We want a long-range FPV camera quadcopter for people who do inspection and aerial video far from where they stand. We're a consumer brand and have it made under contract, 20,000 a year. It sells as our 387 mm size, measured motor to motor across the diagonal. Pilots sometimes carry things, so it has to lift 3 kg, hung on a strap they bring themselves, and stay under 5 kg at take-off. Without a load I want 20 minutes in the air. With the battery out it should pack into a 600 x 600 x 120 mm case, propellers still on.

The camera is a standard 19 mm micro unit. The pilot should be able to set it by hand from level to at least 45 degrees up, and it must stay put. Flight electronics go on the usual 30.5 mm square pattern. The aircraft's own body mustn't shade the radio links when it turns, and the radios have to be type-approved. It flies in dry weather only. People will crash it, so a broken corner must be replaceable in the field with hand tools and no soldering. Each one also comes with a display stand for the shop or the desk. That should show it nose down, not tip over, and let go of the aircraft without tools.

The maker works sheet and moulds plastics, and puts everything together by hand. They can't cut carbon fibre, so don't count on it.

The designer's answer:

## What 5 kg asks of each rotor

Five kilograms is 49 N, or 12.3 N per rotor in hover. To climb and steer I want about twice that, 25 N. The frame is sized for 30 N upward at every motor.

## Fitting the discs into 387 mm

| Choice | Taken | Rejected, and why |
|---|---|---|
| Rotor centres | 300 wide x 245 long, 9-inch propellers; gaps of 71 and 16 mm | 10-inch on the same centres: 254 mm discs overlap at 245. 10-inch on a 274 mm square: discs reach to 10 mm from the middle plane, just ahead of the lens |
| Frame | four separate arms | one-piece frame: one broken corner scraps it all |
| Arm material | 7075-T6 aluminium | phenolic laminate: about a tenth as stiff, so the motor would rise some 30 mm |
| Battery | six cells, 22.2 V | four cells: the motors' 79 A at rated torque becomes 119 A, over the plug's 90 A |
| Control antenna | on a folding mast | fixed mast: about 257 mm tall in a 120 mm case |

## Motor and battery

A bought 2812 motor of 900 rpm/V drives each propeller directly and is rated at 0.3 N m, 0.64 peak. The 9 x 5 inch three-blade propeller takes 0.3 N m at 12,000 rpm. I expect about 25 N at 14,000 rpm, so about 18 N at the rated torque. Hover at 5 kg then needs 0.3 x 12.3 / 18 = 0.2 N m. Full thrust takes about 0.41 N m, or 39 A, which is for seconds only. Two 685 bearings carry each shaft.

The 4.5 Ah pack holds 100 Wh. Hovering at 1.6 kg takes about 98 W of ideal power over 0.164 m² of disc, so about 200 W at half efficiency. Eighty per cent of the pack lasts 24 minutes.

## Arms that stay stiff

Each arm is 10 wide and 7 thick. Slots 4 wide lighten it under the motor wires. At the innermost slot the stress is 30 N x 123 mm / 47 mm³ = 78 MPa, so stiffness decides. Taken as slotted all along its free 155 mm, the arm alone lets the motor rise 3.1 mm; 5 mm thick it would be 8.7 mm.

The roots are clamped between a lower plate and a belly plate, both 3 mm. Each root has two M3 bolts side by side, so the plates take the bending. Two rear arms give 60 N x 107 mm over the 35 mm of plate width left beside the windows and screw holes: about 120 MPa. A brace under the arms ties front to rear on each side. The front right arm has a second, undrilled lug.

The 3 kg load hangs on the belly plate's middle bar, between two windows.

## Camera and antennas

The camera turns on two M2 screws between two side plates. Spring washers keep the friction that holds it. A third screw in a slot ends the tilt at 0 and 50 degrees.

The control dipole is 252 mm long. Its mast holds the middle 50 mm above the battery and out to the left; the lower end passes between the propeller discs. Raised, the mast leans 29 degrees aft against a web, so weight keeps it there when the aircraft is level, and drag when it flies forward. Nose down on the stand, a wave washer's friction holds it. It folds 120 degrees forward against the same friction. The video antenna screws into a soft mount at the tail and leans 40 degrees aft. The mount has no horns for wire antennas: they would stand only 7.3 mm from the rear discs, with nothing to hold.

## What each piece is made of

| Pieces | Material | Process and what it asks |
|---|---|---|
| Arms | aluminium 7075-T6 | routed and anodised; 3.2 mm holes through 7 mm are too deep to punch |
| Lower, belly and top plate | aluminium 7075-T6 | stamped, tumbled, anodised; the volume pays for dies. The lower plate's 2.4 mm holes and its slots less than 3 mm wide are too narrow to punch through 3 mm, so they are drilled and milled |
| Braces, camera plates, chin and tail skids | phenolic laminate | routed; they carry no thrust |
| Mast and its saddle | PA6-GF30 | moulded, cored to even walls, slides for the pivot |
| Tail mount | TPU | moulded; gives when struck |
| Battery pad | rubber | die-cut, self-adhesive |
| Stand foot and cradle | ABS | moulded, hollow |
| Two boards | FR4 | etched, placed, reflowed |

Motors, propellers, standoffs, battery, camera, radios, antennas, plugs and screws are bought.

## Wires near propellers

Three phase wires lie taped on each arm. Soldered straight through, they would keep a broken motor from being changed in the field, so a three-pole plug joins them halfway along, under a tape of its own. It is good for 30 A, and 60 A at peak; a motor takes 28 A at its rated torque and 39 A at full thrust. The plug is keyed, so a new motor turns the same way as the old one. The speed controller sits low in the 35 mm bay with the flight controller above it, both on silicone grommets. Two 10 AWG leads rise through a rubber-edged slot to an XT90 plug. The receiver rides on the mast. Its wires are tied to the saddle just forward of the hinge; with no more than 120 mm free beyond the tie, they cannot reach a blade.

## A stand that holds a sloping aircraft

At 35 degrees nose down, 1.6 kg pulls forward with 9 N. A nose rest stops the arm roots, and eight bolt heads drop into funnelled holes. The front discs clear the table by 13 mm. The centre of mass lies about 50 mm ahead of the foot's back edge and 70 mm behind its toes.

## Building it and replacing a corner

Arms go between the plates first, then standoffs, skids, braces and motors. Transmitter, capacitor, boards and camera drop in from above; the motors are plugged in and their wires taped once the speed controller is down. Saddle and tail mount slide over the standoffs, and the top plate clamps them. Battery and propellers come last.

To change an arm, undo four motor screws, two brace screws and two root bolts, and cut the tape. The motor stays plugged in. The motor screws are thread-locked, so the job needs new tape and thread lock, and a spare arm with its press nuts already set in the face that will lie uppermost.

To change a motor, take off its propeller, cut the two outer tapes, part the plug and undo four motor screws. The spare motor comes with its half of the plug soldered on.

## Check against the brief

- **387 mm diagonal:** met, 387.3.
- **3 kg load, under 5 kg:** mass met. My piece-by-piece estimate is about 1,670 g with the stand, which gives 4.67 kg. That is 150 g over my budget of 1,520 g, because of the aluminium frame and the motor plugs. The lift rests on the 25 N that I expect from each rotor and is to be tested.
- **20 minutes unloaded:** to be tested; 24 worked out. With 3 kg aboard the same sum gives only about 5.
- **Case:** met, about 529 x 515 x 90 mm with the mast folded and the video antenna unscrewed.
- **Camera:** range met, 0 to 50 degrees; holding under vibration to be tested.
- **30.5 mm pattern:** met.
- **Radio links:** missed from the right, where the level battery hides the lowest 70 mm or so of the control dipole. The mast must hold it that much further from the hinge; folded, the aircraft would then be about 585 mm long, still inside the case. Range in banked turns is to be tested.
- **Type-approved radios:** not shown yet. Both are bought as approved modules, but an approval covers only the antennas that it allows. The suppliers' papers must show that this dipole and this video antenna are allowed, or the antennas must change.
- **Dry weather:** met; the bay is open and the bearings have only shields.
- **Field repair:** met, with two hex keys, a knife, tape and thread lock; a broken motor also takes an 8 mm spanner for its propeller nut.
- **Stand:** met for angle, balance and release.
- **Maker:** sheet work, moulding and hand assembly cover the made pieces, except for the two boards and the anodising. Those need outside suppliers, still to be found. There is no carbon fibre.

Weak spots, which I accept only with the measures named:

- Full throttle draws about 150 A through a 90 A plug, so it is for seconds only. The flight controller then eases it back to the 79 A of the motors' rated torque, which still lifts 5 kg. How many seconds the plug bears is to be tested.
- A short could set the pack alight, so the pack is ordered with a 250 A fuse where its positive lead begins. A fuse below the motors' joint peak of 240 A could blow in flight and drop the aircraft. This one guards against a short only, not against an overloaded plug, and that it breaks a short in time is to be tested. Pulling the plug is the only hard cut by hand.
- The speed controller needs moving air and must not run loaded on a bench. A temperature sensor among its transistors reports through the harness, and the flight controller warns the pilot before it overheats. It does not stop the motors, since it can't tell a bench from a hover. The reading at which it warns is to be set by test.

- The mast folds through the front left disc, so the motors must be off and the blades turned aside. The aircraft must also be off its stand. Flying backward, drag pushes the mast toward that disc, and only the washer's friction resists. A catch must lock it raised; that need is missed.

Open, and not yet in the model that follows:

- Mast catch: no release without it. It has to open by hand for packing, hold against the drag of the fastest backward flight, and have no loose part that could fall into a disc.
- Control dipole: to be held about 70 mm further from the mast's hinge, so that the level battery no longer hides its lower end.

design.py (build123d, millimetres) builds the pieces and their assembly, and ends with product, the parts list, where each made piece names the folder of its shop programs. Its other words: bodies: what moves as one, the first standing still; joins: how the copies of a body hold; joints: a tree, each at 0 in the pose drawn; after: joints that move first; holds_by: the pair that keeps a setting, or hand, or load; lifts_off: kept on by its weight, or free to be pulled out; stops: copies that meet at the end of a range; cables: drawn only; order: each copy with the way it comes from, and how far; show: about six seconds of the product at work; comes_out: pulls right out; in_place: wound, tied or threaded where it sits; yearly: how many are made in a year; spec: the ratings, loads, sizes and flows of such a product; drives: what moves each axis; tools: tool points with their payload; balances: it walks, flies, swims or balances. Part 1 of 3:

FILE: design.py
"""Long-range FPV camera quadcopter, 387 mm, nose down on its display stand.

The aircraft's own frame: x to its left, y aft, z up from the top of the arms, origin midway between the rotors.
"""
import math

from build123d import *


# Layout
MOTOR_X, MOTOR_Y = 150, 122.5
ARM_ANGLE = 34  # from the x axis
PITCH, HEIGHT, LIFT = 35, 125, 150  # on the stand: nose down, origin over the table; how far it rises from it
CORNERS = {"front left": (1, -1), "rear left": (1, 1), "rear right": (-1, 1), "front right": (-1, -1)}
BLADE_ANGLES = (4, 63, 2, 61)  # of each rotor's first blade
M2_CLEAR, M3_CLEAR, PRESS_NUT_HOLE = 2.4, 3.2, 4.2

# Plates. Outlines are corners (x, y, radius); a symmetric one lists its left half.
ALLOY = "aluminium 7075-T6"
LAMINATE = "phenolic laminate"
ARM_T, BRACE_T, LOWER_T, BELLY_T, TOP_T, SKID_T, CHEEK_T = 7, 2, 3, 3, 2, 2.5, 2.5
BAY = 35  # clear height between lower and top plate
TOP_Z = LOWER_T + BAY
NOSE_POST, MID_POST, TAIL_POST = (15.7, -85.5), (12, 36), (9.5, 98)
ARM_BOLT = (18.6, 27)  # the second bolt of each arm
STACK, SMALL_STACK = 30.5, 20  # standard board patterns
VTX_Y, VTX_HOLES = 66, 20
LOWER_EDGE = [(5.5, -97.5, 3), (11.3, -101, 3), (15.5, -96, 5), (20.8, -85.5, 7), (16.3, -78.5, 3), (17.9, -44, 5), (25, -29, 5), (20.3, -18.5, 4), (20.3, -11.5, 2), (17, -8.5, 2),
              (17, 8.5, 2), (20.3, 11.5, 2), (20.3, 18.5, 4), (25, 29, 5), (18.5, 42.5, 4), (18.5, 51.5, 3), (14.3, 58, 4), (13.6, 76, 3), (19.5, 79, 2), (19.5, 84, 2), (14.3, 88.5, 3),
              (13.5, 104, 3), (8, 105, 2), (4.7, 102.3, 3)]
LOWER_PORT, LOWER_SLOT = (-48, 8), (-68, 17, 6)  # y, diameter; y, length, width
TIE_SLOT = (5.7, 45, 5, 2.5)  # x, y, length, width, for the capacitor's tie
BELLY_EDGE = [(5, -40, 3), (12, -42, 6), (19, -40, 4), (25, -28, 5), (21, -18.5, 4), (21, -11.5, 2), (17, -8, 2)]  # one quarter
DRIVER_HOLE = 6.2  # to reach the stack screws
BELLY_WINDOW = (13, 18, 13)  # y, width, length; they lighten the plate and let a load's strap round its middle bar
TOP_EDGE = [(0, -84.5, 11), (8.2, -90, 3), (8.2, -94.3, 0.6), (15, -94.3, 4), (21, -85.5, 6), (16, -78.5, 3), (15.6, -44, 5), (16.6, -35.5, 5), (13.4, -30.5, 3), (13.4, 29.5, 3), (17, 35.5, 4),
            (11.3, 84.5, 3), (16, 89, 2), (13, 104, 3), (8, 106, 2), (5.5, 99, 4), (0, 94.5, 5)]
LOWER_WINDOWS, TOP_WINDOWS, WINDOW_BAR, WINDOW_R = (11, 20, 2), (11.5, 22, 3), 5, 3  # width, length, count; they lighten the plates under the stack and the battery
TOP_FRONT_WINDOW = [(0, -78.5, 1.5), (3.7, -74, 2), (3.7, -64, 2), (0, -59.5, 1.5)]
TOP_REAR_WINDOW = [(0, 44, 2), (5.5, 49, 2), (4.5, 58, 2), (0, 62, 1.5)]
LEAD_Y, LEAD_SLOT = 79.2, (12.4, 23, 2.5)  # for the battery leads; the XT90 passes through it
TRIM_T, TRIM_LIP = 0.8, 1.2  # rubber edging of that slot
CHIN_EDGE = [(5, -99, 3), (11.5, -102, 4), (17, -95, 6), (21, -85.5, 6), (17, -78.3, 3), (0, -83.5, 6)]
CHIN_WINDOW = [(1.5, -94.5, 1.2), (6, -94.5, 1.5), (8.5, -87, 1.5), (1.5, -87, 1.2)]
TAIL_EDGE = [(0, 95, 5), (8, 92, 3), (14.3, 93, 2), (13.5, 104, 3), (8, 105, 2), (4.7, 102.3, 3)]
SINK_D = 6.8  # countersink for ISO 10642 M3

# Arm: x outward from the motor's axis
ARM_W, ARM_CHAMFER = 10, 0.5
ARM_LUG = [(-54, ARM_W / 2, 4), (-47, 13.5, 3), (-29, 13.5, 3), (-24, ARM_W / 2, 2)]
ARM_TIP = [(-18.5, ARM_W / 2, 3), (-14, 8, 4), (-8, 13.2, 3.5), (-2, 10, 2), (2, 10, 2), (8, 13.2, 3.5), (12.5, 9, 2), (20.5, 6.5, 12), (26.5, 0, 3)]
ARM_ROOT = [(23.6, 31.1, 2), (23.3, 24.5, 3), (16.5, 21.6, 3), (5.3, 33, 3), (0.1, 33, 1), (0.1, 40.6, 1), (19, 40.6, 4)]  # in the aircraft's frame
ARM_WINDOW = [(12.5, -4.2, 1.5), (20.5, -1.9, 1.5), (20.5, 1.9, 1.5), (12.5, 4.2, 1.5)]
ARM_SLOT, ARM_SLOTS, ARM_SLOT_PITCH, ARM_SLOT_X = (18, 4), 5, 21.5, -73  # they lighten the arm under its wires
LUG_X, LUG_Y = (-42.5, -34), 8.2
MOTOR_PCD, SMALL_PCD, MOTOR_PORT = 19, 16, 7.25  # standard motor seat
BRACE_X = 114.5  # its straight inner edge
BRACE_EDGE = [(10, 36, 200), (17.3, 98, 3), (12.6, 102.6, 2), (0, 94, 3)]  # rear half
BRACE_WINDOW = [(9, 68, 1.1), (11.8, 68, 1.1), (14.2, 90.5, 1.1), (9, 86.5, 1.1)]

# Camera and its side plates: (y, z)
CAMERA_GAP, CAMERA_AT, CAMERA_TILT, CAMERA_MOST = 19, (-96.5, 20.5), 30, 50  # standard 19 mm micro camera
CAMERA_SIDE, CAMERA_BACK, CAMERA_FRONT, LENS_D, LENS_OUT = 19, 7, 4, 14, 14
FOOT_TABS, HEAD_TAB = ((-96, -90.2), (-74.1, -67.3)), (-86.4, -80.1)
CHEEK_NOSE = [(-94.4, TOP_Z + TOP_T, 0.5), (-98.5, TOP_Z + TOP_T, 5), (-110.5, 19.5, 14), (-102, LOWER_T, 2)]
CHEEK_BACK = [(FOOT_TABS[1][1], 9.7, 2), (-70.3, 12.9, 2), (-86.6, 15, 2), (-88.3, 18, 2), (HEAD_TAB[1], 32.2, 3)]
CHEEK_SLOT, CHEEK_SLOTS, CHEEK_SLOT_STEP = (6.7, 2.7), 3, 5
CHEEK_SEAT = 2.1  # under its washer the middle slot narrows to a round seat, so that the camera's pivot cannot creep along it
CAMERA_SCREWS, CAMERA_THREAD = ((1, 0), (-1, 0), (-1, 5.25)), 4.5  # side, height over the pivot; the third ends the tilt in the upper slot
TAB_PLAY, TAB_CORNER, RELIEF_D = 0.25, 0.4, 2.1  # the tabs' roots are relieved for a 2 mm cutter

# Standoff
POST_D, POST_THREAD, POST_DRILL, M3_CORE = 6, 9, 12, 2.5

# Motor 2812, 900 rpm/V, 12 slots, 14 poles, bought whole and balanced
FULL_VOLTS, TORQUE_PER_AMP, RATED_TORQUE, PEAK_TORQUE = 25.2, 0.0106, 0.3, 0.64
RATED_AMPS, RATED_DUTY = RATED_TORQUE / TORQUE_PER_AMP, 0.7  # the propeller takes that torque at 12,000 rpm, for which the motor needs 15.4 of the pack's 22.2 V
BASE_D, BASE_T, BASE_SPOKE, BASE_WINDOW, LEAD_GAP = 32, 3.5, 7, (7.6, 14), 8
TUBE_D, TUBE_STEP_D, TUBE_BORE = 13, 14.4, 9.6
SHAFT_D, BEARING_D, BEARING_W, INNER_RING_D = 5, 11, 5, 6.9  # bearing 685
STATOR_D, STATOR_Z, STATOR_H, SLOTS = 28, 7, 12, 12
YOKE_D, TOOTH_W, SHOE_T, SLOT_MOUTH, COIL_OVER = 16.6, 2.2, 1, 1.5, 2.2
STATOR_TOP = STATOR_Z + STATOR_H
BEARING_Z = (1.5, STATOR_TOP - BEARING_W)
AIR_GAP, POLES, MAGNET_ARC, GLUE_GAP = 0.3, 14, 21, 0.04
BELL_D, RING_BORE, RING_Z, RING_TOP = 34, 32, 5, 20.5
BELL_UNDER, BELL_TOP, BELL_BEVEL, SPIGOT_BORE = 22, 24, 2, 29
SEAT_D, SEAT_Z, BELL_HUB_D, BELL_BORE = 12, 25, 10, 5.5
COMB_H, COMB_PLAY = 2.5, 0.15  # the bell's teeth between the magnets: height, and degrees of play a side
SPOKES, SPOKE_W, BELL_WINDOW = 6, 2.4, (6.6, 14.2)
PRESS, BEARING_SEAT = 0.025, BEARING_D - 0.01  # interference of the shaft in the bell; seat N7
COLLAR_D, COLLAR_T, SHAFT_END, SHAFT_TIP, THREAD_Z = 6.8, 1, 0.75, 42, 29
SHAFT_SCREW, SHAFT_TAP, SHAFT_DRILL, SHAFT_HOLLOW = 6, 7, 9.5, (2.5, 12)
WASHER_T, M2_WASHER_T, ORING_CORD = 0.5, 0.3, 1
NUT_AF, NUT_HEX, NUT_H, NUT_FLANGE = 8, 4.4, 6, 11.8  # M5 flange lock nut, as sold for propellers

# Propeller 9 x 5 inch, three blades; z from the plane of the blades' chords
BLADES, HUB_D, HUB_UNDER, HUB_OVER, HUB_BORE, DRAFT = 3, 18, 5, 3, 5.1, 1
HUB_POCKET = (4.6, 7, 1.8, 6)  # inner and outer radius, rib, depth
EDGE_LAND = 0.6  # blunt edges
BLADE = [  # radius, leading edge, trailing edge, pitch angle, fullness above and below the chord
    (7.6, 4.2, -4.2, 14, 1.5, 1.7), (12, 5.6, -5.2, 24, 1.7, 1.3), (19, 9, -7.2, 29, 1.9, 0.6), (28, 11.8, -9.2, 28, 1.9, 0.2), (39, 12.3, -9.8, 25, 1.75, 0.1),
    (51, 12, -9.3, 21.5, 1.6, 0.1), (63, 11.4, -8.3, 18, 1.4, 0.1), (75, 10.4, -7.2, 15, 1.2, 0.1), (87, 9, -6, 13, 1, 0.1), (98, 7.4, -4.8, 11.5, 0.8, 0.1),
    (106, 5.9, -3.9, 11, 0.65, 0.1), (111, 4.4, -3.3, 10.5, 0.5, 0.1), (114.3, 0.8, -2.7, 10, 0.35, 0.1)]
AEROFOIL = [(0, 0), (0.06, 0.5), (0.18, 0.88), (0.36, 1), (0.6, 0.82), (0.82, 0.42), (1, 0)]  # share of chord, share of fullness

# Boards and their mounts
BOARD_T, BOARD_HOLE, BOARD_CORNER = 1.6, 4, 3
ESC_SIZE, FC_SIZE = (48, 58), (41, 41)
NUT_T, GROMMET_D, GROMMET_FLANGE = 2.4, 6.4, 3.6
GROMMET_H = 2 * GROMMET_FLANGE + BOARD_T
ESC_Z = LOWER_T + NUT_T + GROMMET_FLANGE
FC_Z = ESC_Z + GROMMET_H
PHASE_X, PHASE_Y, PHASE_HOLE = 22, (2.9, 8.7, 22.2), 1.6  # motor pads
POWER_PAD, POWER_HOLE, CAP_PAD = (6.4, 23.7), 4, (2.5, 27.5)
CAP_D, CAP_L, CAP_Y = 10, 20, 31
PLUG_H, PLUG_L, PLUG_SIDES = 2.9, 6, 2  # JST SH, 1 mm pitch
USB_W, USB_L, USB_H = 8.9, 7.3, 3.2  # USB type C
ESC_PLUG = (0, -25.7, 0, 8)  # x, y, turn, ways; a turn of 0 faces forward
FC_PLUGS = {"harness": (-4.5, -17.2, 0, 8), "camera": (6.5, -17.2, 0, 3), "transmitter": (-5, 17.2, 180, 4), "receiver": (5, 17.2, 180, 6)}  # too wide for the 9 V socket
USB_AT = (-17.3, 0, -90)
VTX_SIDE, VTX_H, VTX_FINS = 28, 9, 7

# Battery: six pouch cells in shrink wrap
PAD_T, PAD_SIZE, PAD_Y, PAD_NOTCH = 3, (26, 138), -3, 6.5  # notched round the four middle screws, and higher than their heads
PACK_W, PACK_L, PACK_H, PACK_Y, PACK_R, WRAP_T = 44, 149, 41, -4.5, 2.5, 0.5
PACK_Z = TOP_Z + TOP_T + PAD_T
PACK_END, PACK_RIM, PACK_RECESS = PACK_Y + PACK_L / 2, (4, 3), 1  # the wrap shrinks over each end as a rim
CELLS, CELL_L, TAB_BOARD_T = 6, 139, 8
STRAP_W, STRAP_T, STRAP_Y, STRAP_UNDER = 25, 1.2, (-53.5, 53.5), 16.8
XT90_W, XT90_T, XT90_H, XT90_PINS, XT90_AT = 21, 10.2, 21, 11, (5, 103, 56)  # standard XT90
BALANCE_PLUG = (17.4, 5.7, 7.5)  # JST XH, 7 ways

# Wires
PHASE_D, POWER_D, SIGNAL_D, COAX_D = 2.2, 5.2, 1, 1.2
TIED_LEAD = (2.6, 15.2)  # x, z of the battery leads where they are tied down on the capacitor
TAPE_W, TAPE_T, TAPE_X = 15, 0.3, (-135, -64)
MOTOR_PLUG, MOTOR_PLUG_PITCH, MOTOR_PLUG_X = (26, 21, 8), 6.3, -99.5  # three poles, both halves together: length, width, height; it lies on the arm between the tapes
TIE_W, TIE_T, TIE_HEAD = 2.5, 1, (5, 4.7, 3.6)  # standard cable tie

# Antenna saddle and mast, moulded
LEAST_DRAFT, ROOT_R, POCKET_R = 0.6, 0.8, 1.5  # on sleeves, bores and narrow grooves; in the floors and corners of pockets
SLEEVE_D, SLEEVE_BORE = 10, 6.1  # they push over the standoffs and are clamped between the plates
SADDLE_TOP, SADDLE_BOTTOM, FORK_BOTTOM = 33, 16, 8
SADDLE_PATH = [(MID_POST[0], -MID_POST[1]), (25.5, -32.5), (36, -20.5), (36, 28.5), (24.5, 38), MID_POST]
SADDLE_W, FORK_WALL, FORK_PLAY = 6, 3, 0.2
SADDLE_WALL, SADDLE_GROOVE, WEB_LEDGE = 2.2, 2.2, 0.6  # the band and the web are cored from below
SADDLE_RECESS = (25, 10, 11, 3.6)  # and over the nut from inside: z, length, height, depth
EYE_AT, EYE_SLOT, EYE_WALL, EYE_H = 6.5, (3.6, 1.6), 1.8, 5  # an eye inside the band's front slant, where the receiver's lead is tied out of the propellers' reach
WASHER_SEAT = (7.6, 0.3)  # a flat spot face in the outer cheek: diameter, depth
FRICTION_D = 9  # a round land on each side of the mast fills the fork's play, so that the pivot's wave washer squeezes the mast and not the web
NUT_POCKET_AF, NUT_POCKET_DEPTH = 5.8, 3  # holds the pivot's nut against turning
MAST_X, MAST_W, MAST_T, MAST_LEAN = 39.2, 8, 10, 29
PIVOT, PIVOT_HOLE, MAST_FOLD = (-14, 14), 3.4, 120  # for packing it lies forward along the body, under the propeller
FORK_REAR, WEB_REAR, INNER_LUG_REAR = 20.5, 20, -7.5
FORK_EDGE = [(-20, SADDLE_BOTTOM, 0), (-19.6, 10, 3), (-13, FORK_BOTTOM, 4), (-7, 10, 2), (FORK_REAR - 1.5, 10, 1), (FORK_REAR, SADDLE_BOTTOM, 0), (FORK_REAR - 0.3, SADDLE_TOP, 0), (-12, SADDLE_TOP, 0)]  # (y, z)
MAST_HEEL, MAST_ELBOW, MAST_HEAD = 13, 120, (128, 141)  # along the mast from the pivot
MAST_CRANK = (5.5, 9.5)  # how far its outer and inner face step out between elbow and head
MAST_GROOVE = (24, 80, 3, 1)  # in its outer face: from, to, width, depth
MAST_WALL, MAST_RIB, MAST_RIBS = 2.2, 1.6, (20, 45, 70, 95, 116)  # it is cored from behind
PRONG_T, PRONG_W = 4, 7  # it hangs from the head, and the dipole is taped to it
DIPOLE_X, DIPOLE_AT, DIPOLE_L, DIPOLE_D, DIPOLE_BED = 71.5, 137, 252, 3.2, 1.5
DIPOLE_SLEEVE = ((4.4, -37, 28), (6.4, -28, 11))  # diameter, from, to
RECEIVER_AT, RECEIVER_SIZE, MAST_TAPE_W = 97, (8, 4, 22), 34

# Tail mount, moulded, and video antenna
MOUNT_TOP, MOUNT_T, HOOD_W, HOOD_H, HOOD_LAND, HOOD_CHIN = 32.6, 8.5, 17.2, 14, 1, 3

SMA_AT, SMA_LEAN, SMA_PLATE, SMA_HOLE = (121.5, 28), 40, 3.5, 6.6
HOOD_ROOM = 8.2  # its side walls hold the socket's hexagon against turning
SMA_D, SMA_PITCH, SMA_AF, SMA_L = 6.35, 0.706, 8, 11.5  # SMA, 1/4-36
ANTENNA_NUT, ANTENNA_SLEEVE, ANTENNA_STEM, ANTENNA_STEM_D = (3, 14), 35, 163, 4
ANTENNA_CAP = ((4.5, 0), (11, 12.5), (7.2, 21))  # radius of the corners, height

# Display stand, in the table's frame: two mouldings, hollow below and behind
STAND_WALL, STAND_SLOPE, STAND_DRAFT = 2.5, 10, 1.5  # the foot's sides slope; the upright narrows toward the front
STAND_PLAN = [(17, -11, 16), (72.5, -91, 4.5), (81.5, -84.5, 4.5), (47, -14, 60), (46, 52, 10)]
STAND_CROWN = ((-92, 4.5), (25, 14.5))  # the foot's top is an arc from the toes to its summit: y, z
STAND_BACK = [(31.5, 0, 0), (7.5, 68, 80), (7.5, 140, 0)]  # foot and upright end in one curved back: y, z, radius
STAND_EDGE, STAND_BLEND, POST_EDGE, WINDOW_EDGE, BACK_EDGE = 3.5, 8, 4.5, 2.2, 1.2
UPRIGHT_Z, UPRIGHT_HALF = (10, 125), (35, 12)  # its half width at these heights
UPRIGHT_FRONT, UPRIGHT_DEPTH, UPRIGHT_BEND = (5.5, -16), 33, 20  # y at the same heights; y where it is drawn from; the radius where it bends into the head
STAND_WINDOW, WINDOW_CORNER, WINDOW_Y = ((17, 13.4), (72, 9.4)), 3.5, -10  # z, half width; it is drawn from the front
HEAD_FRONT, HEAD_RIB, HEAD_FUNNEL = -31, (1.5, 3), 5.4  # y under the aircraft; two ribs (thick, high) trap the cradle's nuts, whose holes widen to leave the mould
CRADLE_W, CRADLE_Y, CRADLE_T, CRADLE_HOLE, CRADLE_FUNNEL, CRADLE_SPARE = 50, (-50, 43), 8, 6.1, 1, (13, -43, 4.4)
CRADLE_ROOF, CRADLE_EDGE = 3, 2
CRADLE_RIB, CRADLE_RIBS = 1.5, (-32, 1.5)  # cross ribs before and behind the head: thickness, y
CRADLE_SCREWS, CRADLE_SCREW_HOLE = ((0, -22), (0, -9)), 3.4  # they hold it on the head
BELLY_Z = -ARM_T - BELLY_T
# The aircraft slides forward on the cradle until its arm roots meet the nose rest, and the bolt heads drop in
NOSE_REST_W, NOSE_REST_Y, NOSE_LEAD, NOSE_PLAY = 12, (-48.5, -40.6), 1.5, 0.2  # it also lies under the lower plate, so that the aircraft cannot tip forward

UP = (Align.CENTER, Align.CENTER, Align.MIN)
DOWN = (Align.CENTER, Align.CENTER, Align.MAX)
POSE = Location((0, 0, HEIGHT), (PITCH, 0, 0))


def sin(angle):
    return math.sin(math.radians(angle))


def cos(angle):
    return math.cos(math.radians(angle))


def tan(angle):
    return math.tan(math.radians(angle))


def outline(corners):
    """A polygon whose corners (x, y, radius) are rounded."""
    with BuildSketch() as sketch:
        Polygon(*[corner[:2] for corner in corners], align=None)
        for radius in sorted({r for _, _, r in corners if r}):
            fillet([v for v in sketch.vertices() if any(r == radius and math.hypot(v.X - x, v.Y - y) < 1e-6 for x, y, r in corners)], radius)
    return sketch.sketch


def both_sides(corners):
    return corners + [(-x, y, r) for x, y, r in reversed(corners) if x]


def both_ends(corners):
    return corners + [(x, -y, r) for x, y, r in reversed(corners) if y]


def pair(x, y):
    return [(x, y), (-x, y)]


def four(x, y):
    return pair(x, -y) + pair(x, y)


def on_arm(x, y):
    """A point of the aircraft in the rear left arm's coordinates."""
    x, y = x - MOTOR_X, y - MOTOR_Y
    return x * cos(ARM_ANGLE) + y * sin(ARM_ANGLE), y * cos(ARM_ANGLE) - x * sin(ARM_ANGLE)


def off_arm(u, v):
    """A point of the rear left arm in the aircraft's coordinates."""
    return MOTOR_X + u * cos(ARM_ANGLE) - v * sin(ARM_ANGLE), MOTOR_Y + u * sin(ARM_ANGLE) + v * cos(ARM_ANGLE)


def turned(*points):
    """A section (radius, z) to revolve about z."""
    with BuildSketch(Plane.XZ) as sketch:
        Polygon(*points, align=None)
    return sketch.sketch


def windows(inner, outer, count, spoke, first, radius):
    """The openings between the spokes of a wheel."""
    with BuildSketch() as sketch:
        Circle(outer)
        Circle(inner, mode=Mode.SUBTRACT)
        with PolarLocations(outer, count, first):
            Rectangle(2 * outer, spoke, mode=Mode.SUBTRACT)
        fillet(sketch.vertices(), radius)
    return sketch.sketch


def tab_slot(start, end):
    """The slot for a camera plate's tab."""
    with BuildSketch() as sketch:
        with Locations((0, (start + end) / 2)):
            RectangleRounded(CHEEK_T + TAB_PLAY, end - start + TAB_PLAY, TAB_CORNER)
    return sketch.sketch


def middle_windows(width, length, count):
    """A row of windows along a plate's middle."""
    with BuildSketch() as sketch:
        with GridLocations(0, length + WINDOW_BAR, 1, count):
            RectangleRounded(width, length, WINDOW_R)
    return sketch.sketch


POSTS = pair(*NOSE_POST) + four(*MID_POST) + pair(*TAIL_POST)
CHEEK_X = (CAMERA_GAP + CHEEK_T) / 2
BRACE_BOLTS = [off_arm(u, -LUG_Y) for u in LUG_X]
VTX_BOLTS = [(x, VTX_Y + y) for x, y in four(VTX_HOLES / 2, VTX_HOLES / 2)]


# Frame

def arm_outline(spare_lug):
    lug = [(x, -y, r) for x, y, r in reversed(ARM_LUG)]
    return outline(ARM_LUG * spare_lug + both_ends(ARM_TIP) + lug + [(*on_arm(x, y), r) for x, y, r in ARM_ROOT])


def make_arm(spare_lug=False):
    """The same either way up. The front right arm has a second, undrilled lug on its leading edge."""
    with BuildPart() as arm:
        with BuildSketch():
            add(arm_outline(spare_lug))
            add(outline(ARM_WINDOW), mode=Mode.SUBTRACT)
            with Locations((ARM_SLOT_X, 0)):
                with GridLocations(ARM_SLOT_PITCH, 0, ARM_SLOTS, 1):
                    SlotOverall(*ARM_SLOT, mode=Mode.SUBTRACT)
            with PolarLocations((MOTOR_PCD + SMALL_PCD) / 4, 4, 45):
                SlotCenterToCenter((MOTOR_PCD - SMALL_PCD) / 2, M3_CLEAR, mode=Mode.SUBTRACT)
        extrude(amount=ARM_T / 2, both=True)
        faces = arm.faces().filter_by(Axis.Z)
        chamfer([edge for face in faces for edge in face.outer_wire().edges()], ARM_CHAMFER)
        Hole(MOTOR_PORT / 2)
        with Locations(on_arm(*MID_POST), on_arm(*ARM_BOLT)):
            Hole(M3_CLEAR / 2)
        with Locations(*[(u, -LUG_Y) for u in LUG_X]):
            Hole(PRESS_NUT_HOLE / 2)
    return arm.part


def make_front_right_arm():
    return make_arm(spare_lug=True)


def make_side_brace():
    with BuildPart() as brace:
        with BuildSketch():
            add(outline(both_ends(BRACE_EDGE)))
            for end in (1, -1):
                add(outline([(x, end * y, r) for x, y, r in BRACE_WINDOW]), mode=Mode.SUBTRACT)
        extrude(amount=BRACE_T)
        with Locations(*[(x - BRACE_X, end * y) for x, y in BRACE_BOLTS for end in (1, -1)]):
            Hole(M3_CLEAR / 2)
    return brace.part


def make_lower_plate():
    with BuildPart() as plate:
        with BuildSketch():
            add(outline(both_sides(LOWER_EDGE)))
            with Locations(*pair(CHEEK_X, 0)):
                for tab in FOOT_TABS:
                    add(tab_slot(*tab), mode=Mode.SUBTRACT)
            with Locations((0, LOWER_SLOT[0])):
                SlotOverall(*LOWER_SLOT[1:], rotation=90, mode=Mode.SUBTRACT)
            with Locations(*pair(*TIE_SLOT[:2])):
                SlotOverall(*TIE_SLOT[2:], rotation=90, mode=Mode.SUBTRACT)
            add(middle_windows(*LOWER_WINDOWS), mode=Mode.SUBTRACT)
        extrude(amount=LOWER_T)
        with Locations((0, LOWER_PORT[0])):
            Hole(LOWER_PORT[1] / 2)
        with Locations(*POSTS, *four(STACK / 2, STACK / 2), *pair(STACK / 2, VTX_Y + STACK / 2)):
            Hole(M3_CLEAR / 2)
        with Locations(*four(*ARM_BOLT)):
            Hole(PRESS_NUT_HOLE / 2)
        with Locations(*four(SMALL_STACK / 2, SMALL_STACK / 2), *VTX_BOLTS):
            Hole(M2_CLEAR / 2)
    return plate.part


def make_belly_plate():
    with BuildPart() as plate:
        with BuildSketch():
            add(outline(both_sides(both_ends(BELLY_EDGE))))
            with GridLocations(0, 2 * BELLY_WINDOW[0], 1, 2):
                RectangleRounded(*BELLY_WINDOW[1:], WINDOW_R, mode=Mode.SUBTRACT)
        extrude(amount=BELLY_T)
        with Locations(*four(*MID_POST), *four(*ARM_BOLT)):
            Hole(M3_CLEAR / 2)
        with Locations(*four(STACK / 2, STACK / 2)):
            Hole(DRIVER_HOLE / 2)
    return plate.part


def make_top_plate():
    with BuildPart() as plate:
        with BuildSketch():
            add(outline(both_sides(TOP_EDGE)))
            for window in (TOP_FRONT_WINDOW, TOP_REAR_WINDOW):
                add(outline(both_sides(window)), mode=Mode.SUBTRACT)
            with Locations(*pair(CHEEK_X, 0)):
                add(tab_slot(*HEAD_TAB), mode=Mode.SUBTRACT)
            with Locations((0, LEAD_Y)):
                RectangleRounded(*LEAD_SLOT, mode=Mode.SUBTRACT)
            add(middle_windows(*TOP_WINDOWS), mode=Mode.SUBTRACT)
        extrude(amount=TOP_T)
        with Locations(*POSTS):
            Hole(M3_CLEAR / 2)
    return plate.part


def make_chin_plate():
    """Countersunk side up; it is fitted upside down."""
    with BuildPart() as plate:
        with BuildSketch():
            add(outline(both_sides(CHIN_EDGE)))
            for side in (1, -1):
                add(outline([(side * x, y, r) for x, y, r in CHIN_WINDOW]), mode=Mode.SUBTRACT)
        extrude(amount=SKID_T)
        with Locations(*[(x, y, SKID_T) for x, y in pair(*NOSE_POST)]):
            CounterSinkHole(M3_CLEAR / 2, SINK_D / 2, counter_sink_angle=90)
    return plate.part


def make_tail_plate():
    """Countersunk side up; it is fitted upside down."""
    with BuildPart() as plate:
        extrude(outline(both_sides(TAIL_EDGE)), SKID_T)
        with Locations(*[(x, y, SKID_T) for x, y in pair(*TAIL_POST)]):
            CounterSinkHole(M3_CLEAR / 2, SINK_D / 2, counter_sink_angle=90)
    return plate.part


def pivot_seat():
    """What stays of the plate in the middle slot."""
    length, width = CHEEK_SLOT
    with BuildSketch() as seat:
        Rectangle(length - width, width)
        with GridLocations(length - width, 0, 2, 1):
            Circle(width / 2, mode=Mode.SUBTRACT)
        Circle(CHEEK_SEAT / 2, mode=Mode.SUBTRACT)
    return seat.sketch


def make_camera_plate():
    """Its x is the aircraft's y, its y the aircraft's z."""
    (a, b), (c, e), (f, g), notch, top = *FOOT_TABS, HEAD_TAB, CHEEK_NOSE[0][0], TOP_Z + TOP_T
    feet = [(a, LOWER_T, 0), (a, 0, 0.5), (b, 0, 0.5), (b, LOWER_T, 0), (c, LOWER_T, 0), (c, 0, 0.5), (e, 0, 0.5)]
    head = [(g, top, 0.5), (f, top, 0.5), (f, TOP_Z, 0), (notch, TOP_Z, 0)]
    r = RELIEF_D / 2
    with BuildPart() as plate:
        with BuildSketch():
            add(outline(CHEEK_NOSE + feet + CHEEK_BACK + head))
            with Locations((a - r, LOWER_T), (b + r, LOWER_T), (c - r, LOWER_T), (f - r, TOP_Z), (notch + r, TOP_Z)):
                Circle(r, mode=Mode.SUBTRACT)
            with Locations(Location(CAMERA_AT, -CAMERA_MOST / 2)):
                with GridLocations(0, CHEEK_SLOT_STEP, 1, CHEEK_SLOTS):
                    SlotOverall(*CHEEK_SLOT, mode=Mode.SUBTRACT)
            with Locations(Location(CAMERA_AT, -CAMERA_MOST / 2)):
                add(pivot_seat())
        extrude(amount=CHEEK_T)
    return plate.part


def tapped_end(depth, drilled):
    """An M3 blind hole from z = 0 upward, with the drill's point."""
    return turned((0, 0), (1.5, 0), (1.5, depth), (M3_CORE / 2, depth), (M3_CORE / 2, drilled), (0, drilled + 0.3 * M3_CORE))


def make_standoff():
    with BuildPart() as post:
        Cylinder(POST_D / 2, BAY / 2, align=UP)
        chamfer(post.edges().group_by(Axis.Z)[0], 0.3)
        revolve(tapped_end(POST_THREAD, POST_DRILL), Axis.Z, mode=Mode.SUBTRACT)
        mirror(about=Plane.XY.offset(BAY / 2))
    return post.part


def make_slot_trim():
    """A channel of rubber over the edge of the lead slot; z = 0 is the top plate's underside."""
    with BuildPart() as trim:
        for grown, z, height in ((TRIM_LIP, -TRIM_T, TRIM_T), (0, 0, TOP_T), (TRIM_LIP, TOP_T, TRIM_T)):
            with BuildSketch(Plane.XY.offset(z)):
                RectangleRounded(*LEAD_SLOT)
                offset(amount=grown)
                add(offset(RectangleRounded(*LEAD_SLOT, mode=Mode.PRIVATE), -TRIM_T, mode=Mode.PRIVATE), mode=Mode.SUBTRACT)
            extrude(amount=height)
    return trim.part


def make_battery_pad():
    with BuildPart() as pad:
        with BuildSketch():
            with Locations((0, PAD_Y)):
                RectangleRounded(*PAD_SIZE, 4)
            with Locations(*[(x + math.copysign(PAD_NOTCH / 2, x), y) for x, y in four(*MID_POST)]):
                SlotCenterToCenter(PAD_NOTCH, PAD_NOTCH, mode=Mode.SUBTRACT)
            for window in (TOP_FRONT_WINDOW, TOP_REAR_WINDOW):
                add(outline(both_sides(window)), mode=Mode.SUBTRACT)
            add(middle_windows(*TOP_WINDOWS), mode=Mode.SUBTRACT)
        extrude(amount=PAD_T)
    return pad.part


# Motor: +x points out along the arm

def base_windows():
    with BuildSketch() as sketch:
        add(windows(*BASE_WINDOW, 4, BASE_SPOKE, 45, 1.1))
        with Locations((-BASE_WINDOW[1] - 1, 0)):
            RectangleRounded(LEAD_GAP, LEAD_GAP, 1.1)  # the three leads leave here
    return sketch.sketch


def make_motor_base():
    low, high = BEARING_Z[0] + BEARING_W, BEARING_Z[1]
    seat, tube, lead = BEARING_SEAT / 2, TUBE_D / 2, 0.3
    with BuildPart() as base:
        revolve(turned((seat + lead, 0), (BASE_D / 2 - 0.5, 0), (BASE_D / 2, 0.5), (BASE_D / 2, BASE_T), (TUBE_STEP_D / 2, BASE_T), (TUBE_STEP_D / 2, STATOR_Z), (tube, STATOR_Z),
                       (tube, STATOR_TOP - lead), (tube - lead, STATOR_TOP), (seat + lead, STATOR_TOP), (seat, STATOR_TOP - lead), (seat, high), (TUBE_BORE / 2, high),
                       (TUBE_BORE / 2, low), (seat, low), (seat, lead)), Axis.Z)
        extrude(base_windows(), BASE_T, mode=Mode.SUBTRACT)
        with PolarLocations(MOTOR_PCD / 2, 4, 45):
            Hole(1.5)
    return base.part


def make_stator_core():
    with BuildPart() as core:
        with BuildSketch(Plane.XY.offset(STATOR_Z)):
            Circle(STATOR_D / 2)
            Circle(STATOR_D / 2 - SHOE_T, mode=Mode.SUBTRACT)
            with PolarLocations(STATOR_D / 2, SLOTS, 180 / SLOTS):
                Rectangle(4 * SHOE_T, SLOT_MOUTH, mode=Mode.SUBTRACT)
            Circle(YOKE_D / 2)
            with PolarLocations((YOKE_D + STATOR_D - 2 * SHOE_T) / 4, SLOTS):
                Rectangle((STATOR_D - YOKE_D) / 2, TOOTH_W)
            Circle(TUBE_D / 2 + GLUE_GAP / 2, mode=Mode.SUBTRACT)
        extrude(amount=STATOR_H)
    return core.part


def make_winding():
    """Twelve coils, their links, and the stub where the three leads begin."""
    inner, outer, bottom = YOKE_D / 2 + 0.1, STATOR_D / 2 - SHOE_T - 0.5, STATOR_Z - COIL_OVER
    with BuildPart() as coil:
        for r in (inner, outer):
            with BuildSketch(Plane.YZ.offset(r)):
                with Locations((0, STATOR_Z + STATOR_H / 2)):
                    width = 2 * r * math.tan(math.pi / SLOTS) - 0.4
                    RectangleRounded(width, STATOR_H + 2 * COIL_OVER, 1.8)
        loft()
        with Locations((outer, 0, STATOR_Z)):
            Box(outer, TOOTH_W, STATOR_H, align=UP, mode=Mode.SUBTRACT)
    with BuildPart() as winding:
        with PolarLocations(0, SLOTS):
            add(coil.part)
        with BuildSketch(Plane.XY.offset(bottom - 0.3)):
            Circle(inner + 1.2)
            Circle(inner + 0.2, mode=Mode.SUBTRACT)
        extrude(amount=1.2)
        with Locations((-10.9, 0, 0.2)):
            Box(2.4, 3 * PHASE_D - 0.6, bottom + 1, align=UP)
    return winding.part


def make_inner_ring():
    with BuildPart() as ring:
        Cylinder(INNER_RING_D / 2, BEARING_W, align=UP)
        Hole(SHAFT_D / 2)
    return ring.part


def make_outer_ring():
    with BuildPart() as ring:  # with its balls and shields
        Cylinder(BEARING_D / 2, BEARING_W, align=UP)
        Hole(INNER_RING_D / 2 + 0.05)
        for z in (0, BEARING_W):
            with Locations((0, 0, z)):
                Cylinder(TUBE_BORE / 2, 0.6, mode=Mode.SUBTRACT)  # the shields lie below the faces
    return ring.part


def bell_windows():
    return windows(*BELL_WINDOW, SPOKES, SPOKE_W, 0, 1.6)


def make_bell():
    bore, hub, spigot, rim, lead = BELL_BORE / 2, BELL_HUB_D / 2, (RING_BORE - GLUE_GAP) / 2, BELL_D / 2, 0.3
    foot = STATOR_TOP + COLLAR_T
    with BuildPart() as tooth:
        revolve(turned((SPIGOT_BORE / 2, STATOR_TOP - COMB_H), (spigot - lead, STATOR_TOP - COMB_H), (spigot - lead, STATOR_TOP), (SPIGOT_BORE / 2, STATOR_TOP)), Axis.Z, 360 / POLES - MAGNET_ARC - 2 * COMB_PLAY)
    with BuildPart() as bell:
        revolve(turned((bore + lead, foot), (hub, foot), (hub, BELL_UNDER), (SPIGOT_BORE / 2, BELL_UNDER), (SPIGOT_BORE / 2, STATOR_TOP), (spigot - lead, STATOR_TOP), (spigot, STATOR_TOP + lead),
                       (spigot, RING_TOP), (rim, RING_TOP), (rim, BELL_TOP - BELL_BEVEL), (rim - BELL_BEVEL, BELL_TOP), (SEAT_D / 2, BELL_TOP), (SEAT_D / 2, SEAT_Z), (bore, SEAT_Z), (bore, foot + lead)), Axis.Z)
        with BuildSketch(Plane.XY.offset(BELL_UNDER)):
            add(bell_windows())
        extrude(amount=BELL_TOP - BELL_UNDER, mode=Mode.SUBTRACT)
        with PolarLocations(0, POLES, MAGNET_ARC + COMB_PLAY):
            add(tooth.part)
    return bell.part


def make_flux_ring():
    with BuildPart() as ring:
        with BuildSketch(Plane.XY.offset(RING_Z)):
            Circle(BELL_D / 2)
            Circle(RING_BORE / 2, mode=Mode.SUBTRACT)
        extrude(amount=RING_TOP - RING_Z)
    return ring.part


def make_magnet():
    inner, outer = STATOR_D / 2 + AIR_GAP, (RING_BORE - GLUE_GAP) / 2
    with BuildPart() as magnet:
        revolve(turned((inner, STATOR_Z), (outer, STATOR_Z), (outer, STATOR_TOP), (inner, STATOR_TOP)), Axis.Z, MAGNET_ARC)
    return magnet.part


def make_shaft():
    r, seat, foot, lead = SHAFT_D / 2, (BELL_BORE + PRESS) / 2, STATOR_TOP + COLLAR_T, 0.3
    with BuildPart() as shaft:
        revolve(turned((0, SHAFT_END), (r - lead, SHAFT_END), (r, SHAFT_END + lead), (r, STATOR_TOP), (COLLAR_D / 2, STATOR_TOP), (COLLAR_D / 2, foot), (seat, foot), (seat, SEAT_Z - 0.8),
                       (r, SEAT_Z - 0.3), (r, SHAFT_TIP - 0.6), (r - 0.6, SHAFT_TIP), (0, SHAFT_TIP)), Axis.Z)
        revolve(tapped_end(SHAFT_TAP, SHAFT_DRILL).moved(Pos(0, 0, SHAFT_END)), Axis.Z, mode=Mode.SUBTRACT)
        with Locations((0, 0, SHAFT_TIP)):
            Hole(SHAFT_HOLLOW[0] / 2, SHAFT_HOLLOW[1])
    return shaft.part


def blade_section(row, hand):
    radius, lead, trail, angle, above, below = row
    chord = [(lead + share * (trail - lead), full) for share, full in AEROFOIL]
    slope = math.tan(math.radians(angle))
    back = [(hand * y, y * slope + EDGE_LAND / 2 + above * full) for y, full in chord]
    face = [(hand * y, y * slope - EDGE_LAND / 2 - below * full) for y, full in chord]
    steps = [share for share, _ in AEROFOIL]
    curves = [Edge.make_spline([Vector(radius, *p) for p in side], parameters=steps) for side in (back, face)]
    lands = [Edge.make_line((radius, *back[k]), (radius, *face[k])) for k in (0, -1)]
    return Face(Wire([curves[0], lands[1], curves[1], lands[0]]))


def propeller(hand):
    """hand 1 turns anticlockwise, seen from above."""
    r, lean = HUB_D / 2, math.tan(math.radians(DRAFT))
    inner, outer, rib, depth = HUB_POCKET
    with BuildPart() as blade:
        loft([blade_section(row, hand) for row in BLADE])
    with BuildPart() as prop:
        revolve(turned((0, -HUB_UNDER), (r - HUB_UNDER * lean, -HUB_UNDER), (r, 0), (r - HUB_OVER * lean, HUB_OVER), (0, HUB_OVER)), Axis.Z)
        with PolarLocations(0, BLADES):
            add(blade.part)
        with BuildSketch(Plane.XY.offset(-HUB_UNDER)):
            add(windows(inner, outer, BLADES, rib, 0, 0.8))
        extrude(amount=depth, taper=DRAFT, mode=Mode.SUBTRACT)
        fillet(prop.faces(Select.LAST).filter_by(Axis.Z).group_by(Axis.Z)[-1].edges(), 0.5)
        Hole(HUB_BORE / 2)
    return prop.part


def make_propeller_ccw():
    return propeller(1)


def make_propeller_cw():
    return propeller(-1)


# Boards and bought electrics

def board(size):
    with BuildPart() as pcb:
        with BuildSketch():
            RectangleRounded(*size, BOARD_CORNER)
            with GridLocations(STACK, STACK, 2, 2):
                Circle(BOARD_HOLE / 2, mode=Mode.SUBTRACT)
        extrude(amount=BOARD_T)
    return pcb.part


def make_speed_controller():
    with BuildPart() as pcb:
        add(board(ESC_SIZE))
        with Locations(*[p for y in PHASE_Y for p in four(PHASE_X, y)]):
            Hole(PHASE_HOLE / 2)
        with Locations(*pair(*POWER_PAD)):
            Hole(POWER_HOLE / 2)
    return pcb.part


def make_flight_controller():
    return board(FC_SIZE)


def make_grommet():
    with BuildPart() as grommet:
        Cylinder(BOARD_HOLE / 2, GROMMET_H, align=UP)
        with Locations((0, 0, 0), (0, 0, GROMMET_FLANGE + BOARD_T)):
            Cylinder(GROMMET_D / 2, GROMMET_FLANGE, align=UP)
        Hole(1.52)
    return grommet.part


def make_plug(ways):
    """A side-entry socket with its plug, which points to -y."""
    with BuildPart() as plug:
        Box(ways + PLUG_SIDES, PLUG_L - 1.7, PLUG_H, align=UP)
        with Locations((0, -PLUG_L / 2, 0.3)):
            Box(ways + 1, 1.7, PLUG_H - 0.6, align=UP)
    return plug.part


def make_usb_socket():
    with BuildPart() as socket:
        with BuildSketch(Plane.XZ):
            with Locations((0, USB_H / 2)):
                RectangleRounded(USB_W, USB_H, 1.3)
        extrude(amount=USB_L / 2, both=True)
        with BuildSketch(Plane.XZ.offset(USB_L / 2)):
            with Locations((0, USB_H / 2)):
                RectangleRounded(8.35, 2.55, 1.05)
                Rectangle(6.7, 0.7, mode=Mode.SUBTRACT)
        extrude(amount=-6.2, mode=Mode.SUBTRACT)
    return socket.part


def make_capacitor():
    with BuildPart() as can:
        Cylinder(CAP_D / 2, CAP_L, align=UP)
        fillet(can.edges().filter_by(GeomType.CIRCLE), 0.6)
    return can.part


def make_cable_tie():
    """Round the capacitor and both battery leads, through the lower plate; z = 0 is the plate's underside."""
    r = POWER_D / 2
    half, high = TIED_LEAD[0] + r, TIED_LEAD[1] + r
    with BuildPart() as tie:
        with BuildSketch(Plane.XZ):
            with Locations((0, high / 2)):
                Rectangle(2 * (half + TIE_T), high + 2 * TIE_T)
                Rectangle(2 * half, high, mode=Mode.SUBTRACT)
            corners = vertices().group_by(Axis.Y)
            fillet(corners[-2], r)
            fillet(vertices().group_by(Axis.Y)[-1].sort_by_distance((0, 0, 0))[-2:], r + TIE_T)
        extrude(amount=TIE_W / 2, both=True)
        Box(*TIE_HEAD, align=DOWN)
    return tie.part


def make_lead_tie():
    """Round the bar of the saddle's eye and the receiver's four wires; z = 0 is the bar's underside."""
    with BuildPart() as tie:
        with BuildSketch(Plane.XZ):
            with Locations((0, EYE_H / 2)):
                RectangleRounded(EYE_WALL + SIGNAL_D + 2 * TIE_T, EYE_H + 2 * TIE_T, TIE_T)
                Rectangle(EYE_WALL + SIGNAL_D, EYE_H, mode=Mode.SUBTRACT)
        extrude(amount=TIE_W / 2, both=True)
        with Locations((0, 0, EYE_H)):
            Box(*TIE_HEAD, align=UP)
    return tie.part


def make_transmitter():
    with BuildPart() as case:
        with BuildSketch():
            RectangleRounded(VTX_SIDE, VTX_SIDE, 2)
        extrude(amount=VTX_H)
        with Locations((0, 0, VTX_H)):
            with GridLocations(VTX_SIDE / (VTX_FINS + 1), 0, VTX_FINS, 1):
                Box(1.8, VTX_SIDE, 2, align=DOWN, mode=Mode.SUBTRACT)
        with GridLocations(VTX_HOLES, VTX_HOLES, 2, 2):
            Cylinder(1, 5, align=UP, mode=Mode.SUBTRACT)
    return case.part


def make_camera():
    """It looks along +z; the pivot is the x axis."""
    with BuildPart() as camera:
        with BuildSketch(Plane.XY.offset(-CAMERA_BACK)):
            RectangleRounded(CAMERA_GAP, CAMERA_SIDE, 2)
        extrude(amount=CAMERA_BACK + CAMERA_FRONT)
        chamfer(camera.edges().group_by(Axis.Z)[-1], 1)
        Cylinder(6, LENS_OUT - 5, align=UP)
        with Locations((0, 0, LENS_OUT)):
            Cylinder(LENS_D / 2, 5, align=DOWN)
            Cylinder(LENS_D / 2 - 2, 1.5, align=DOWN, mode=Mode.SUBTRACT)
        with Locations(*[(side * CAMERA_GAP / 2, y) for side, y in CAMERA_SCREWS]):
            Cylinder(1, 2 * CAMERA_THREAD, rotation=(0, 90, 0), mode=Mode.SUBTRACT)
    return camera.part


def make_lens():
    r = LENS_D / 2 - 2
    with BuildPart() as lens:
        with BuildSketch(Plane.XZ):
            with BuildLine():
                Polyline((0, LENS_OUT + 0.3), (0, LENS_OUT - 1.5), (r, LENS_OUT - 1.5), (r, LENS_OUT - 1))
                TangentArc((0, LENS_OUT + 0.3), (r, LENS_OUT - 1), tangent=(1, 0))
            make_face()
        revolve(axis=Axis.Z)
    return lens.part


def make_battery_wrap():
    with BuildPart() as room:
        with Locations((0, PACK_RECESS / 2, WRAP_T)):
            Box(PACK_W - 2 * WRAP_T, CELL_L + TAB_BOARD_T, PACK_H - 2 * WRAP_T, align=UP)
        fillet(room.edges(), PACK_R - WRAP_T)
    with BuildPart() as wrap:
        Box(PACK_W, PACK_L, PACK_H, align=UP)
        fillet(wrap.edges(), PACK_R)
        add(room.part, mode=Mode.SUBTRACT)
        for end in (1, -1):  # the front is a recess; the leads leave through the open rear
            with BuildSketch(Plane.XZ.offset(end * PACK_L / 2)):
                with Locations((0, PACK_H / 2)):
                    RectangleRounded(PACK_W - 2 * PACK_RIM[0], PACK_H - 2 * PACK_RIM[1], 3)
            extrude(amount=-end * PACK_RECESS, mode=Mode.SUBTRACT)
    return wrap.part


CELL_T = (PACK_H - 2 * WRAP_T) / CELLS


def make_cells():
    with BuildPart() as cell:
        Box(PACK_W - 2 * WRAP_T, CELL_L, CELL_T, align=UP)
        fillet(cell.edges(), PACK_R - WRAP_T)
    with BuildPart() as stack:
        with Locations(*[(0, 0, k * CELL_T) for k in range(CELLS)]):
            add(cell.part)
    return stack.part


def make_tab_board():
    with BuildPart() as block:
        Box(PACK_W - 2 * WRAP_T, TAB_BOARD_T, PACK_H - 2 * WRAP_T, align=UP)
        fillet(block.edges(), PACK_R - WRAP_T)
    return block.part


def make_strap():
    """Round the battery and under the top plate; z = 0 is the battery's underside."""
    under = -PAD_T - TOP_T
    inside = [(STRAP_UNDER, under, 0.5), (PACK_W / 2, 0, 1), (PACK_W / 2, PACK_H, PACK_R)]
    with BuildPart() as strap:
        with BuildSketch(Plane.XZ):
            loop = outline(both_sides(inside))
            offset(loop, STRAP_T)
            add(loop, mode=Mode.SUBTRACT)
            with Locations((-PACK_W / 2 - STRAP_T, PACK_H / 2)):
                Rectangle(2 * STRAP_T, PACK_H - 10)  # the hook end lies on the loop side
        extrude(amount=STRAP_W / 2, both=True)
    return strap.part


def xt90_section(less):
    w, t = XT90_W / 2 - less, XT90_T / 2 - less
    return outline(both_ends([(-w, t, 0.4), (w - 2.5, t, 0.4), (w, t - 2.5, 0.4)]))


def make_xt90_socket():
    with BuildPart() as socket:
        extrude(xt90_section(0), XT90_H)
        extrude(xt90_section(1).moved(Pos(0, 0, XT90_H / 2)), XT90_H / 2, mode=Mode.SUBTRACT)
    return socket.part


def make_xt90_plug():
    with BuildPart() as plug:
        extrude(xt90_section(1).moved(Pos(0, 0, XT90_H / 2)), XT90_H / 2)
        extrude(xt90_section(0).moved(Pos(0, 0, XT90_H)), XT90_H / 2)
    return plug.part


def make_balance_plug():
    with BuildPart() as plug:
        Box(*BALANCE_PLUG, align=UP)
        with Locations((0, BALANCE_PLUG[1] / 2, 0)):
            with GridLocations(BALANCE_PLUG[0] - 5, 0, 2, 1):
                Box(1, 1.4, 5, align=UP)  # keys
    return plug.part

def make_arm_tape():
    """Round an arm and its three wires; z = 0 is the arm's top."""
    w, c = ARM_W / 2, ARM_CHAMFER
    inside = [(w - c, -ARM_T, 0), (w, c - ARM_T, 0), (w, -c, 0), (1.5 * PHASE_D + 0.1, PHASE_D + 0.2, 1)]
    with BuildPart() as tape:
        with BuildSketch(Plane.YZ):
            loop = outline(both_sides(inside))
            offset(loop, TAPE_T)
            add(loop, mode=Mode.SUBTRACT)
        extrude(amount=TAPE_W / 2, both=True)
    return tape.part


def make_motor_plug():
    """x runs along the arm; z = 0 is the arm's top."""
    with BuildPart() as plug:
        Box(*MOTOR_PLUG, align=UP)
        chamfer(plug.edges().filter_by(Axis.X).group_by(Axis.Z)[-1].sort_by(Axis.Y)[-1:], 2)  # keyed
    return plug.part


def make_plug_tape():
    """Round an arm and its motor's plug; z = 0 is the arm's top."""
    _, width, height = MOTOR_PLUG
    inside = [(ARM_W / 2, -ARM_T, 0), (width / 2, 0, 0), (width / 2, height, 0)]
    with BuildPart() as tape:
        with BuildSketch(Plane.YZ):
            loop = outline(both_sides(inside))
            offset(loop, TAPE_T)
            add(loop, mode=Mode.SUBTRACT)
        extrude(amount=TAPE_W / 2, both=True)
    return tape.part


# Antennas and their mounts

def drafted(sketch, top, bottom, angle=DRAFT):
    """From a sketch on the parting plane up to z = top and down to z = bottom, narrowing both ways."""
    z = sketch.center().Z
    with BuildPart() as part:
        for end, direction in ((top, 1), (bottom, -1)):
            if abs(end - z) > 1e-6:
                extrude(sketch, abs(end - z), dir=(0, 0, direction), taper=angle)
    return part.part


def flat(corners, z):
    return Pos(0, 0, z) * outline(corners)


def oblong(x0, y0, x1, y1, radius=0):
    return [(x0, y0, radius), (x1, y0, radius), (x1, y1, radius), (x0, y1, radius)]


def pocket(sketch, depth, direction, angle=DRAFT, radius=ROOT_R):
    """The room of a cored pocket, with its draft and a rounded floor."""
    with BuildPart() as room:
        extrude(sketch, depth, dir=direction)
        mouth, *walls, _ = room.faces().sort_by(Axis((0, 0, 0), direction))
        draft(walls, Plane(mouth.center(), z_dir=direction), angle)
        fillet(room.faces().sort_by(Axis((0, 0, 0), direction))[-1].edges(), radius)
    return room.part


def sleeves(places, parting):
    r, slope = SLEEVE_D / 2, tan(LEAST_DRAFT)
    with BuildPart() as sleeve:
        revolve(turned((0, LOWER_T), (r - (parting - LOWER_T) * slope, LOWER_T), (r, parting), (r - (TOP_Z - parting) * slope, TOP_Z), (0, TOP_Z)), Axis.Z)
    return [Pos(*place) * sleeve.part for place in places]


def sleeve_bores(places, parting):
    r, slope = SLEEVE_BORE / 2, tan(LEAST_DRAFT)
    with BuildPart() as bore:
        revolve(turned((0, LOWER_T), (r + (parting - LOWER_T) * slope, LOWER_T), (r, parting), (r + (TOP_Z - parting) * slope, TOP_Z), (0, TOP_Z)), Axis.Z)
    return [Pos(*place) * bore.part for place in places]


def strip(points, width, z):
    """A band of that width along a path."""
    with BuildSketch(Plane.XY.offset(z)) as sketch:
        for a, b in zip(points, points[1:]):
            SlotCenterPoint(((a[0] + b[0]) / 2, (a[1] + b[1]) / 2), b, width)
    return sketch.sketch


FORK_X = (MAST_X - FORK_PLAY, MAST_X + MAST_W + FORK_PLAY)  # the cheeks' inner faces
WASHER_X = FORK_X[1] + FORK_WALL - WASHER_SEAT[1]
BAND_SLANT = Plane((*SADDLE_PATH[1], SADDLE_BOTTOM), x_dir=Vector(SADDLE_PATH[2]) - Vector(SADDLE_PATH[1]), z_dir=(0, 0, 1))
EYE = BAND_SLANT.location * Pos(EYE_AT, SADDLE_W / 2)  # on the band's inner face: x along it, y inward


def behind_mast(z, lean):
    """The point (y, z) of the mast's rear face at that height."""
    return PIVOT[0] + (z - PIVOT[1]) * tan(lean) + MAST_T / 2 / cos(lean), z


WEB_RIDGE = behind_mast(PIVOT[1] - MAST_T / 2 * sin(MAST_LEAN - MAST_FOLD / 2) / cos(MAST_FOLD / 2), MAST_LEAN)  # where its rear face, raised and folded, cross
WEB_TAIL = (WEB_REAR, WEB_RIDGE[1] + (WEB_REAR - WEB_RIDGE[0]) / tan(MAST_LEAN - MAST_FOLD))


def saddle_cores():
    """The grooves in the band, either side of the pivot, and the pocket in the web."""
    front, *bends, rear = SADDLE_PATH
    toward = lambda start, end, distance: tuple(Vector(start) + (Vector(end) - Vector(start)).normalized() * distance)[:2]
    sleeve, recess = (SLEEVE_D + SADDLE_GROOVE) / 2, (SADDLE_RECESS[1] + SADDLE_W) / 2
    ways = ([toward(front, bends[0], sleeve), bends[0], toward(bends[1], bends[0], SADDLE_WALL)], [(bends[1][0], PIVOT[0] + recess), *bends[2:], toward(rear, bends[-1], sleeve)])
    grooves = [pocket(strip(way, SADDLE_GROOVE, SADDLE_BOTTOM), SADDLE_TOP - SADDLE_BOTTOM - SADDLE_WALL, (0, 0, 1), LEAST_DRAFT, ROOT_R) for way in ways]
    with BuildPart() as web:
        add(pocket(flat(oblong(FORK_X[0] + WEB_LEDGE, WEB_RIDGE[0] + SADDLE_WALL, FORK_X[1] - WEB_LEDGE, FORK_REAR - SADDLE_WALL, POCKET_R), SADDLE_BOTTOM), SADDLE_TOP - SADDLE_BOTTOM - SADDLE_WALL, (0, 0, 1)))
        split(bisect_by=Plane((0, *WEB_RIDGE), z_dir=(0, cos(MAST_LEAN), -sin(MAST_LEAN))).offset(SADDLE_WALL))
    return [*grooves, web.part]


def tie_eye():
    """A bridge on the band's inner face; the tie passes behind its bar."""
    half, depth, root = EYE_SLOT[0] / 2, EYE_SLOT[1], -EYE_WALL / 2
    edge = [(half, depth, ROOT_R / 2), (half, root, 0), (half + EYE_WALL, root, 0), (half + EYE_WALL, depth + EYE_WALL, POCKET_R)]
    with BuildPart() as eye:
        extrude(outline(both_sides(edge)), EYE_H, dir=(0, 0, 1))
        draft(eye.faces().sort_by(Axis.Z)[1:-1], Plane.XY, DRAFT)
    return EYE * eye.part


def make_saddle():
    posts, (inner, outer) = (SADDLE_PATH[0], SADDLE_PATH[-1]), FORK_X
    inside, (z, length, height, depth) = Plane.YZ.offset(inner - SADDLE_W), SADDLE_RECESS
    with BuildPart() as fork:
        extrude(Plane.YZ.offset(inner - SADDLE_W) * outline(FORK_EDGE), outer + FORK_WALL - inner + SADDLE_W, dir=(1, 0, 0))
        add([drafted(flat(oblong(outer, -2 * FORK_REAR, outer + FORK_WALL, 2 * FORK_REAR), SADDLE_BOTTOM), TOP_Z, 0),
             drafted(flat(oblong(inner - SADDLE_W, -2 * FORK_REAR, inner, INNER_LUG_REAR), SADDLE_BOTTOM), SADDLE_BOTTOM, 0)], mode=Mode.INTERSECT)
    with BuildPart() as saddle:
        extrude(strip(SADDLE_PATH, SADDLE_W, SADDLE_BOTTOM), SADDLE_TOP - SADDLE_BOTTOM, dir=(0, 0, 1), taper=LEAST_DRAFT)
        add(sleeves(posts, SADDLE_BOTTOM))
        add(tie_eye())
        add(fork.part)
        with BuildSketch(Plane.YZ.offset(inner - 1)):  # the web stops the mast both ways: raised it leans on the front, folded its heel meets the underside
            Polygon(WEB_RIDGE, WEB_TAIL, (WEB_REAR - (SADDLE_TOP - WEB_TAIL[1]) * tan(DRAFT), SADDLE_TOP), behind_mast(SADDLE_TOP, MAST_LEAN), align=None)
        extrude(amount=outer - inner + 2)
        add(saddle_cores(), mode=Mode.SUBTRACT)
        with Locations(Plane.YZ.offset(WASHER_X) * Pos(*PIVOT)):
            Cylinder(WASHER_SEAT[0] / 2, FORK_WALL, align=UP, mode=Mode.SUBTRACT)
            Cylinder(PIVOT_HOLE / 2, WASHER_X - inner + SADDLE_W, align=DOWN, mode=Mode.SUBTRACT)
        extrude(inside * Pos(*PIVOT) * hexagon(NUT_POCKET_AF), NUT_POCKET_DEPTH, mode=Mode.SUBTRACT)
        add(pocket(inside * Pos(PIVOT[0], z) * outline(oblong(-length / 2, -height / 2, length / 2, height / 2, POCKET_R)), depth, (1, 0, 0)), mode=Mode.SUBTRACT)
        add(sleeve_bores(posts, SADDLE_BOTTOM), mode=Mode.SUBTRACT)
    return saddle.part


MAST_BACK = Plane.XZ.offset(-MAST_T / 2)


def mast_cores():
    """Pockets between the ribs of the bar, in the heel and in the head."""
    x0, x1, (low, high), wall, boss = MAST_X + MAST_WALL, MAST_X + MAST_W - MAST_WALL, MAST_HEAD, MAST_WALL, PIVOT_HOLE / 2 + MAST_WALL
    starts, ends = [boss, *(z + MAST_RIB / 2 for z in MAST_RIBS)], [z - MAST_RIB / 2 for z in MAST_RIBS]
    tip = DIPOLE_X - DIPOLE_SLEEVE[1][0] / 2 - wall
    (under, over), r = MAST_CRANK, POCKET_R
    head = [(x0, starts[-1], r), (x1, starts[-1], r), (x1, MAST_ELBOW - 1, r), (x1 + under + 1, low + wall, 2 * r), (tip, low + wall, r), (tip, high - wall, r), (x0 + over - 1, high - wall, r), (x0, MAST_ELBOW, r)]
    shapes = [oblong(x0, start, x1, end, r) for start, end in ((wall - MAST_HEEL, -boss), *zip(starts, ends))] + [head]
    return [pocket(MAST_BACK * outline(shape), MAST_T - wall, (0, -1, 0)) for shape in shapes]
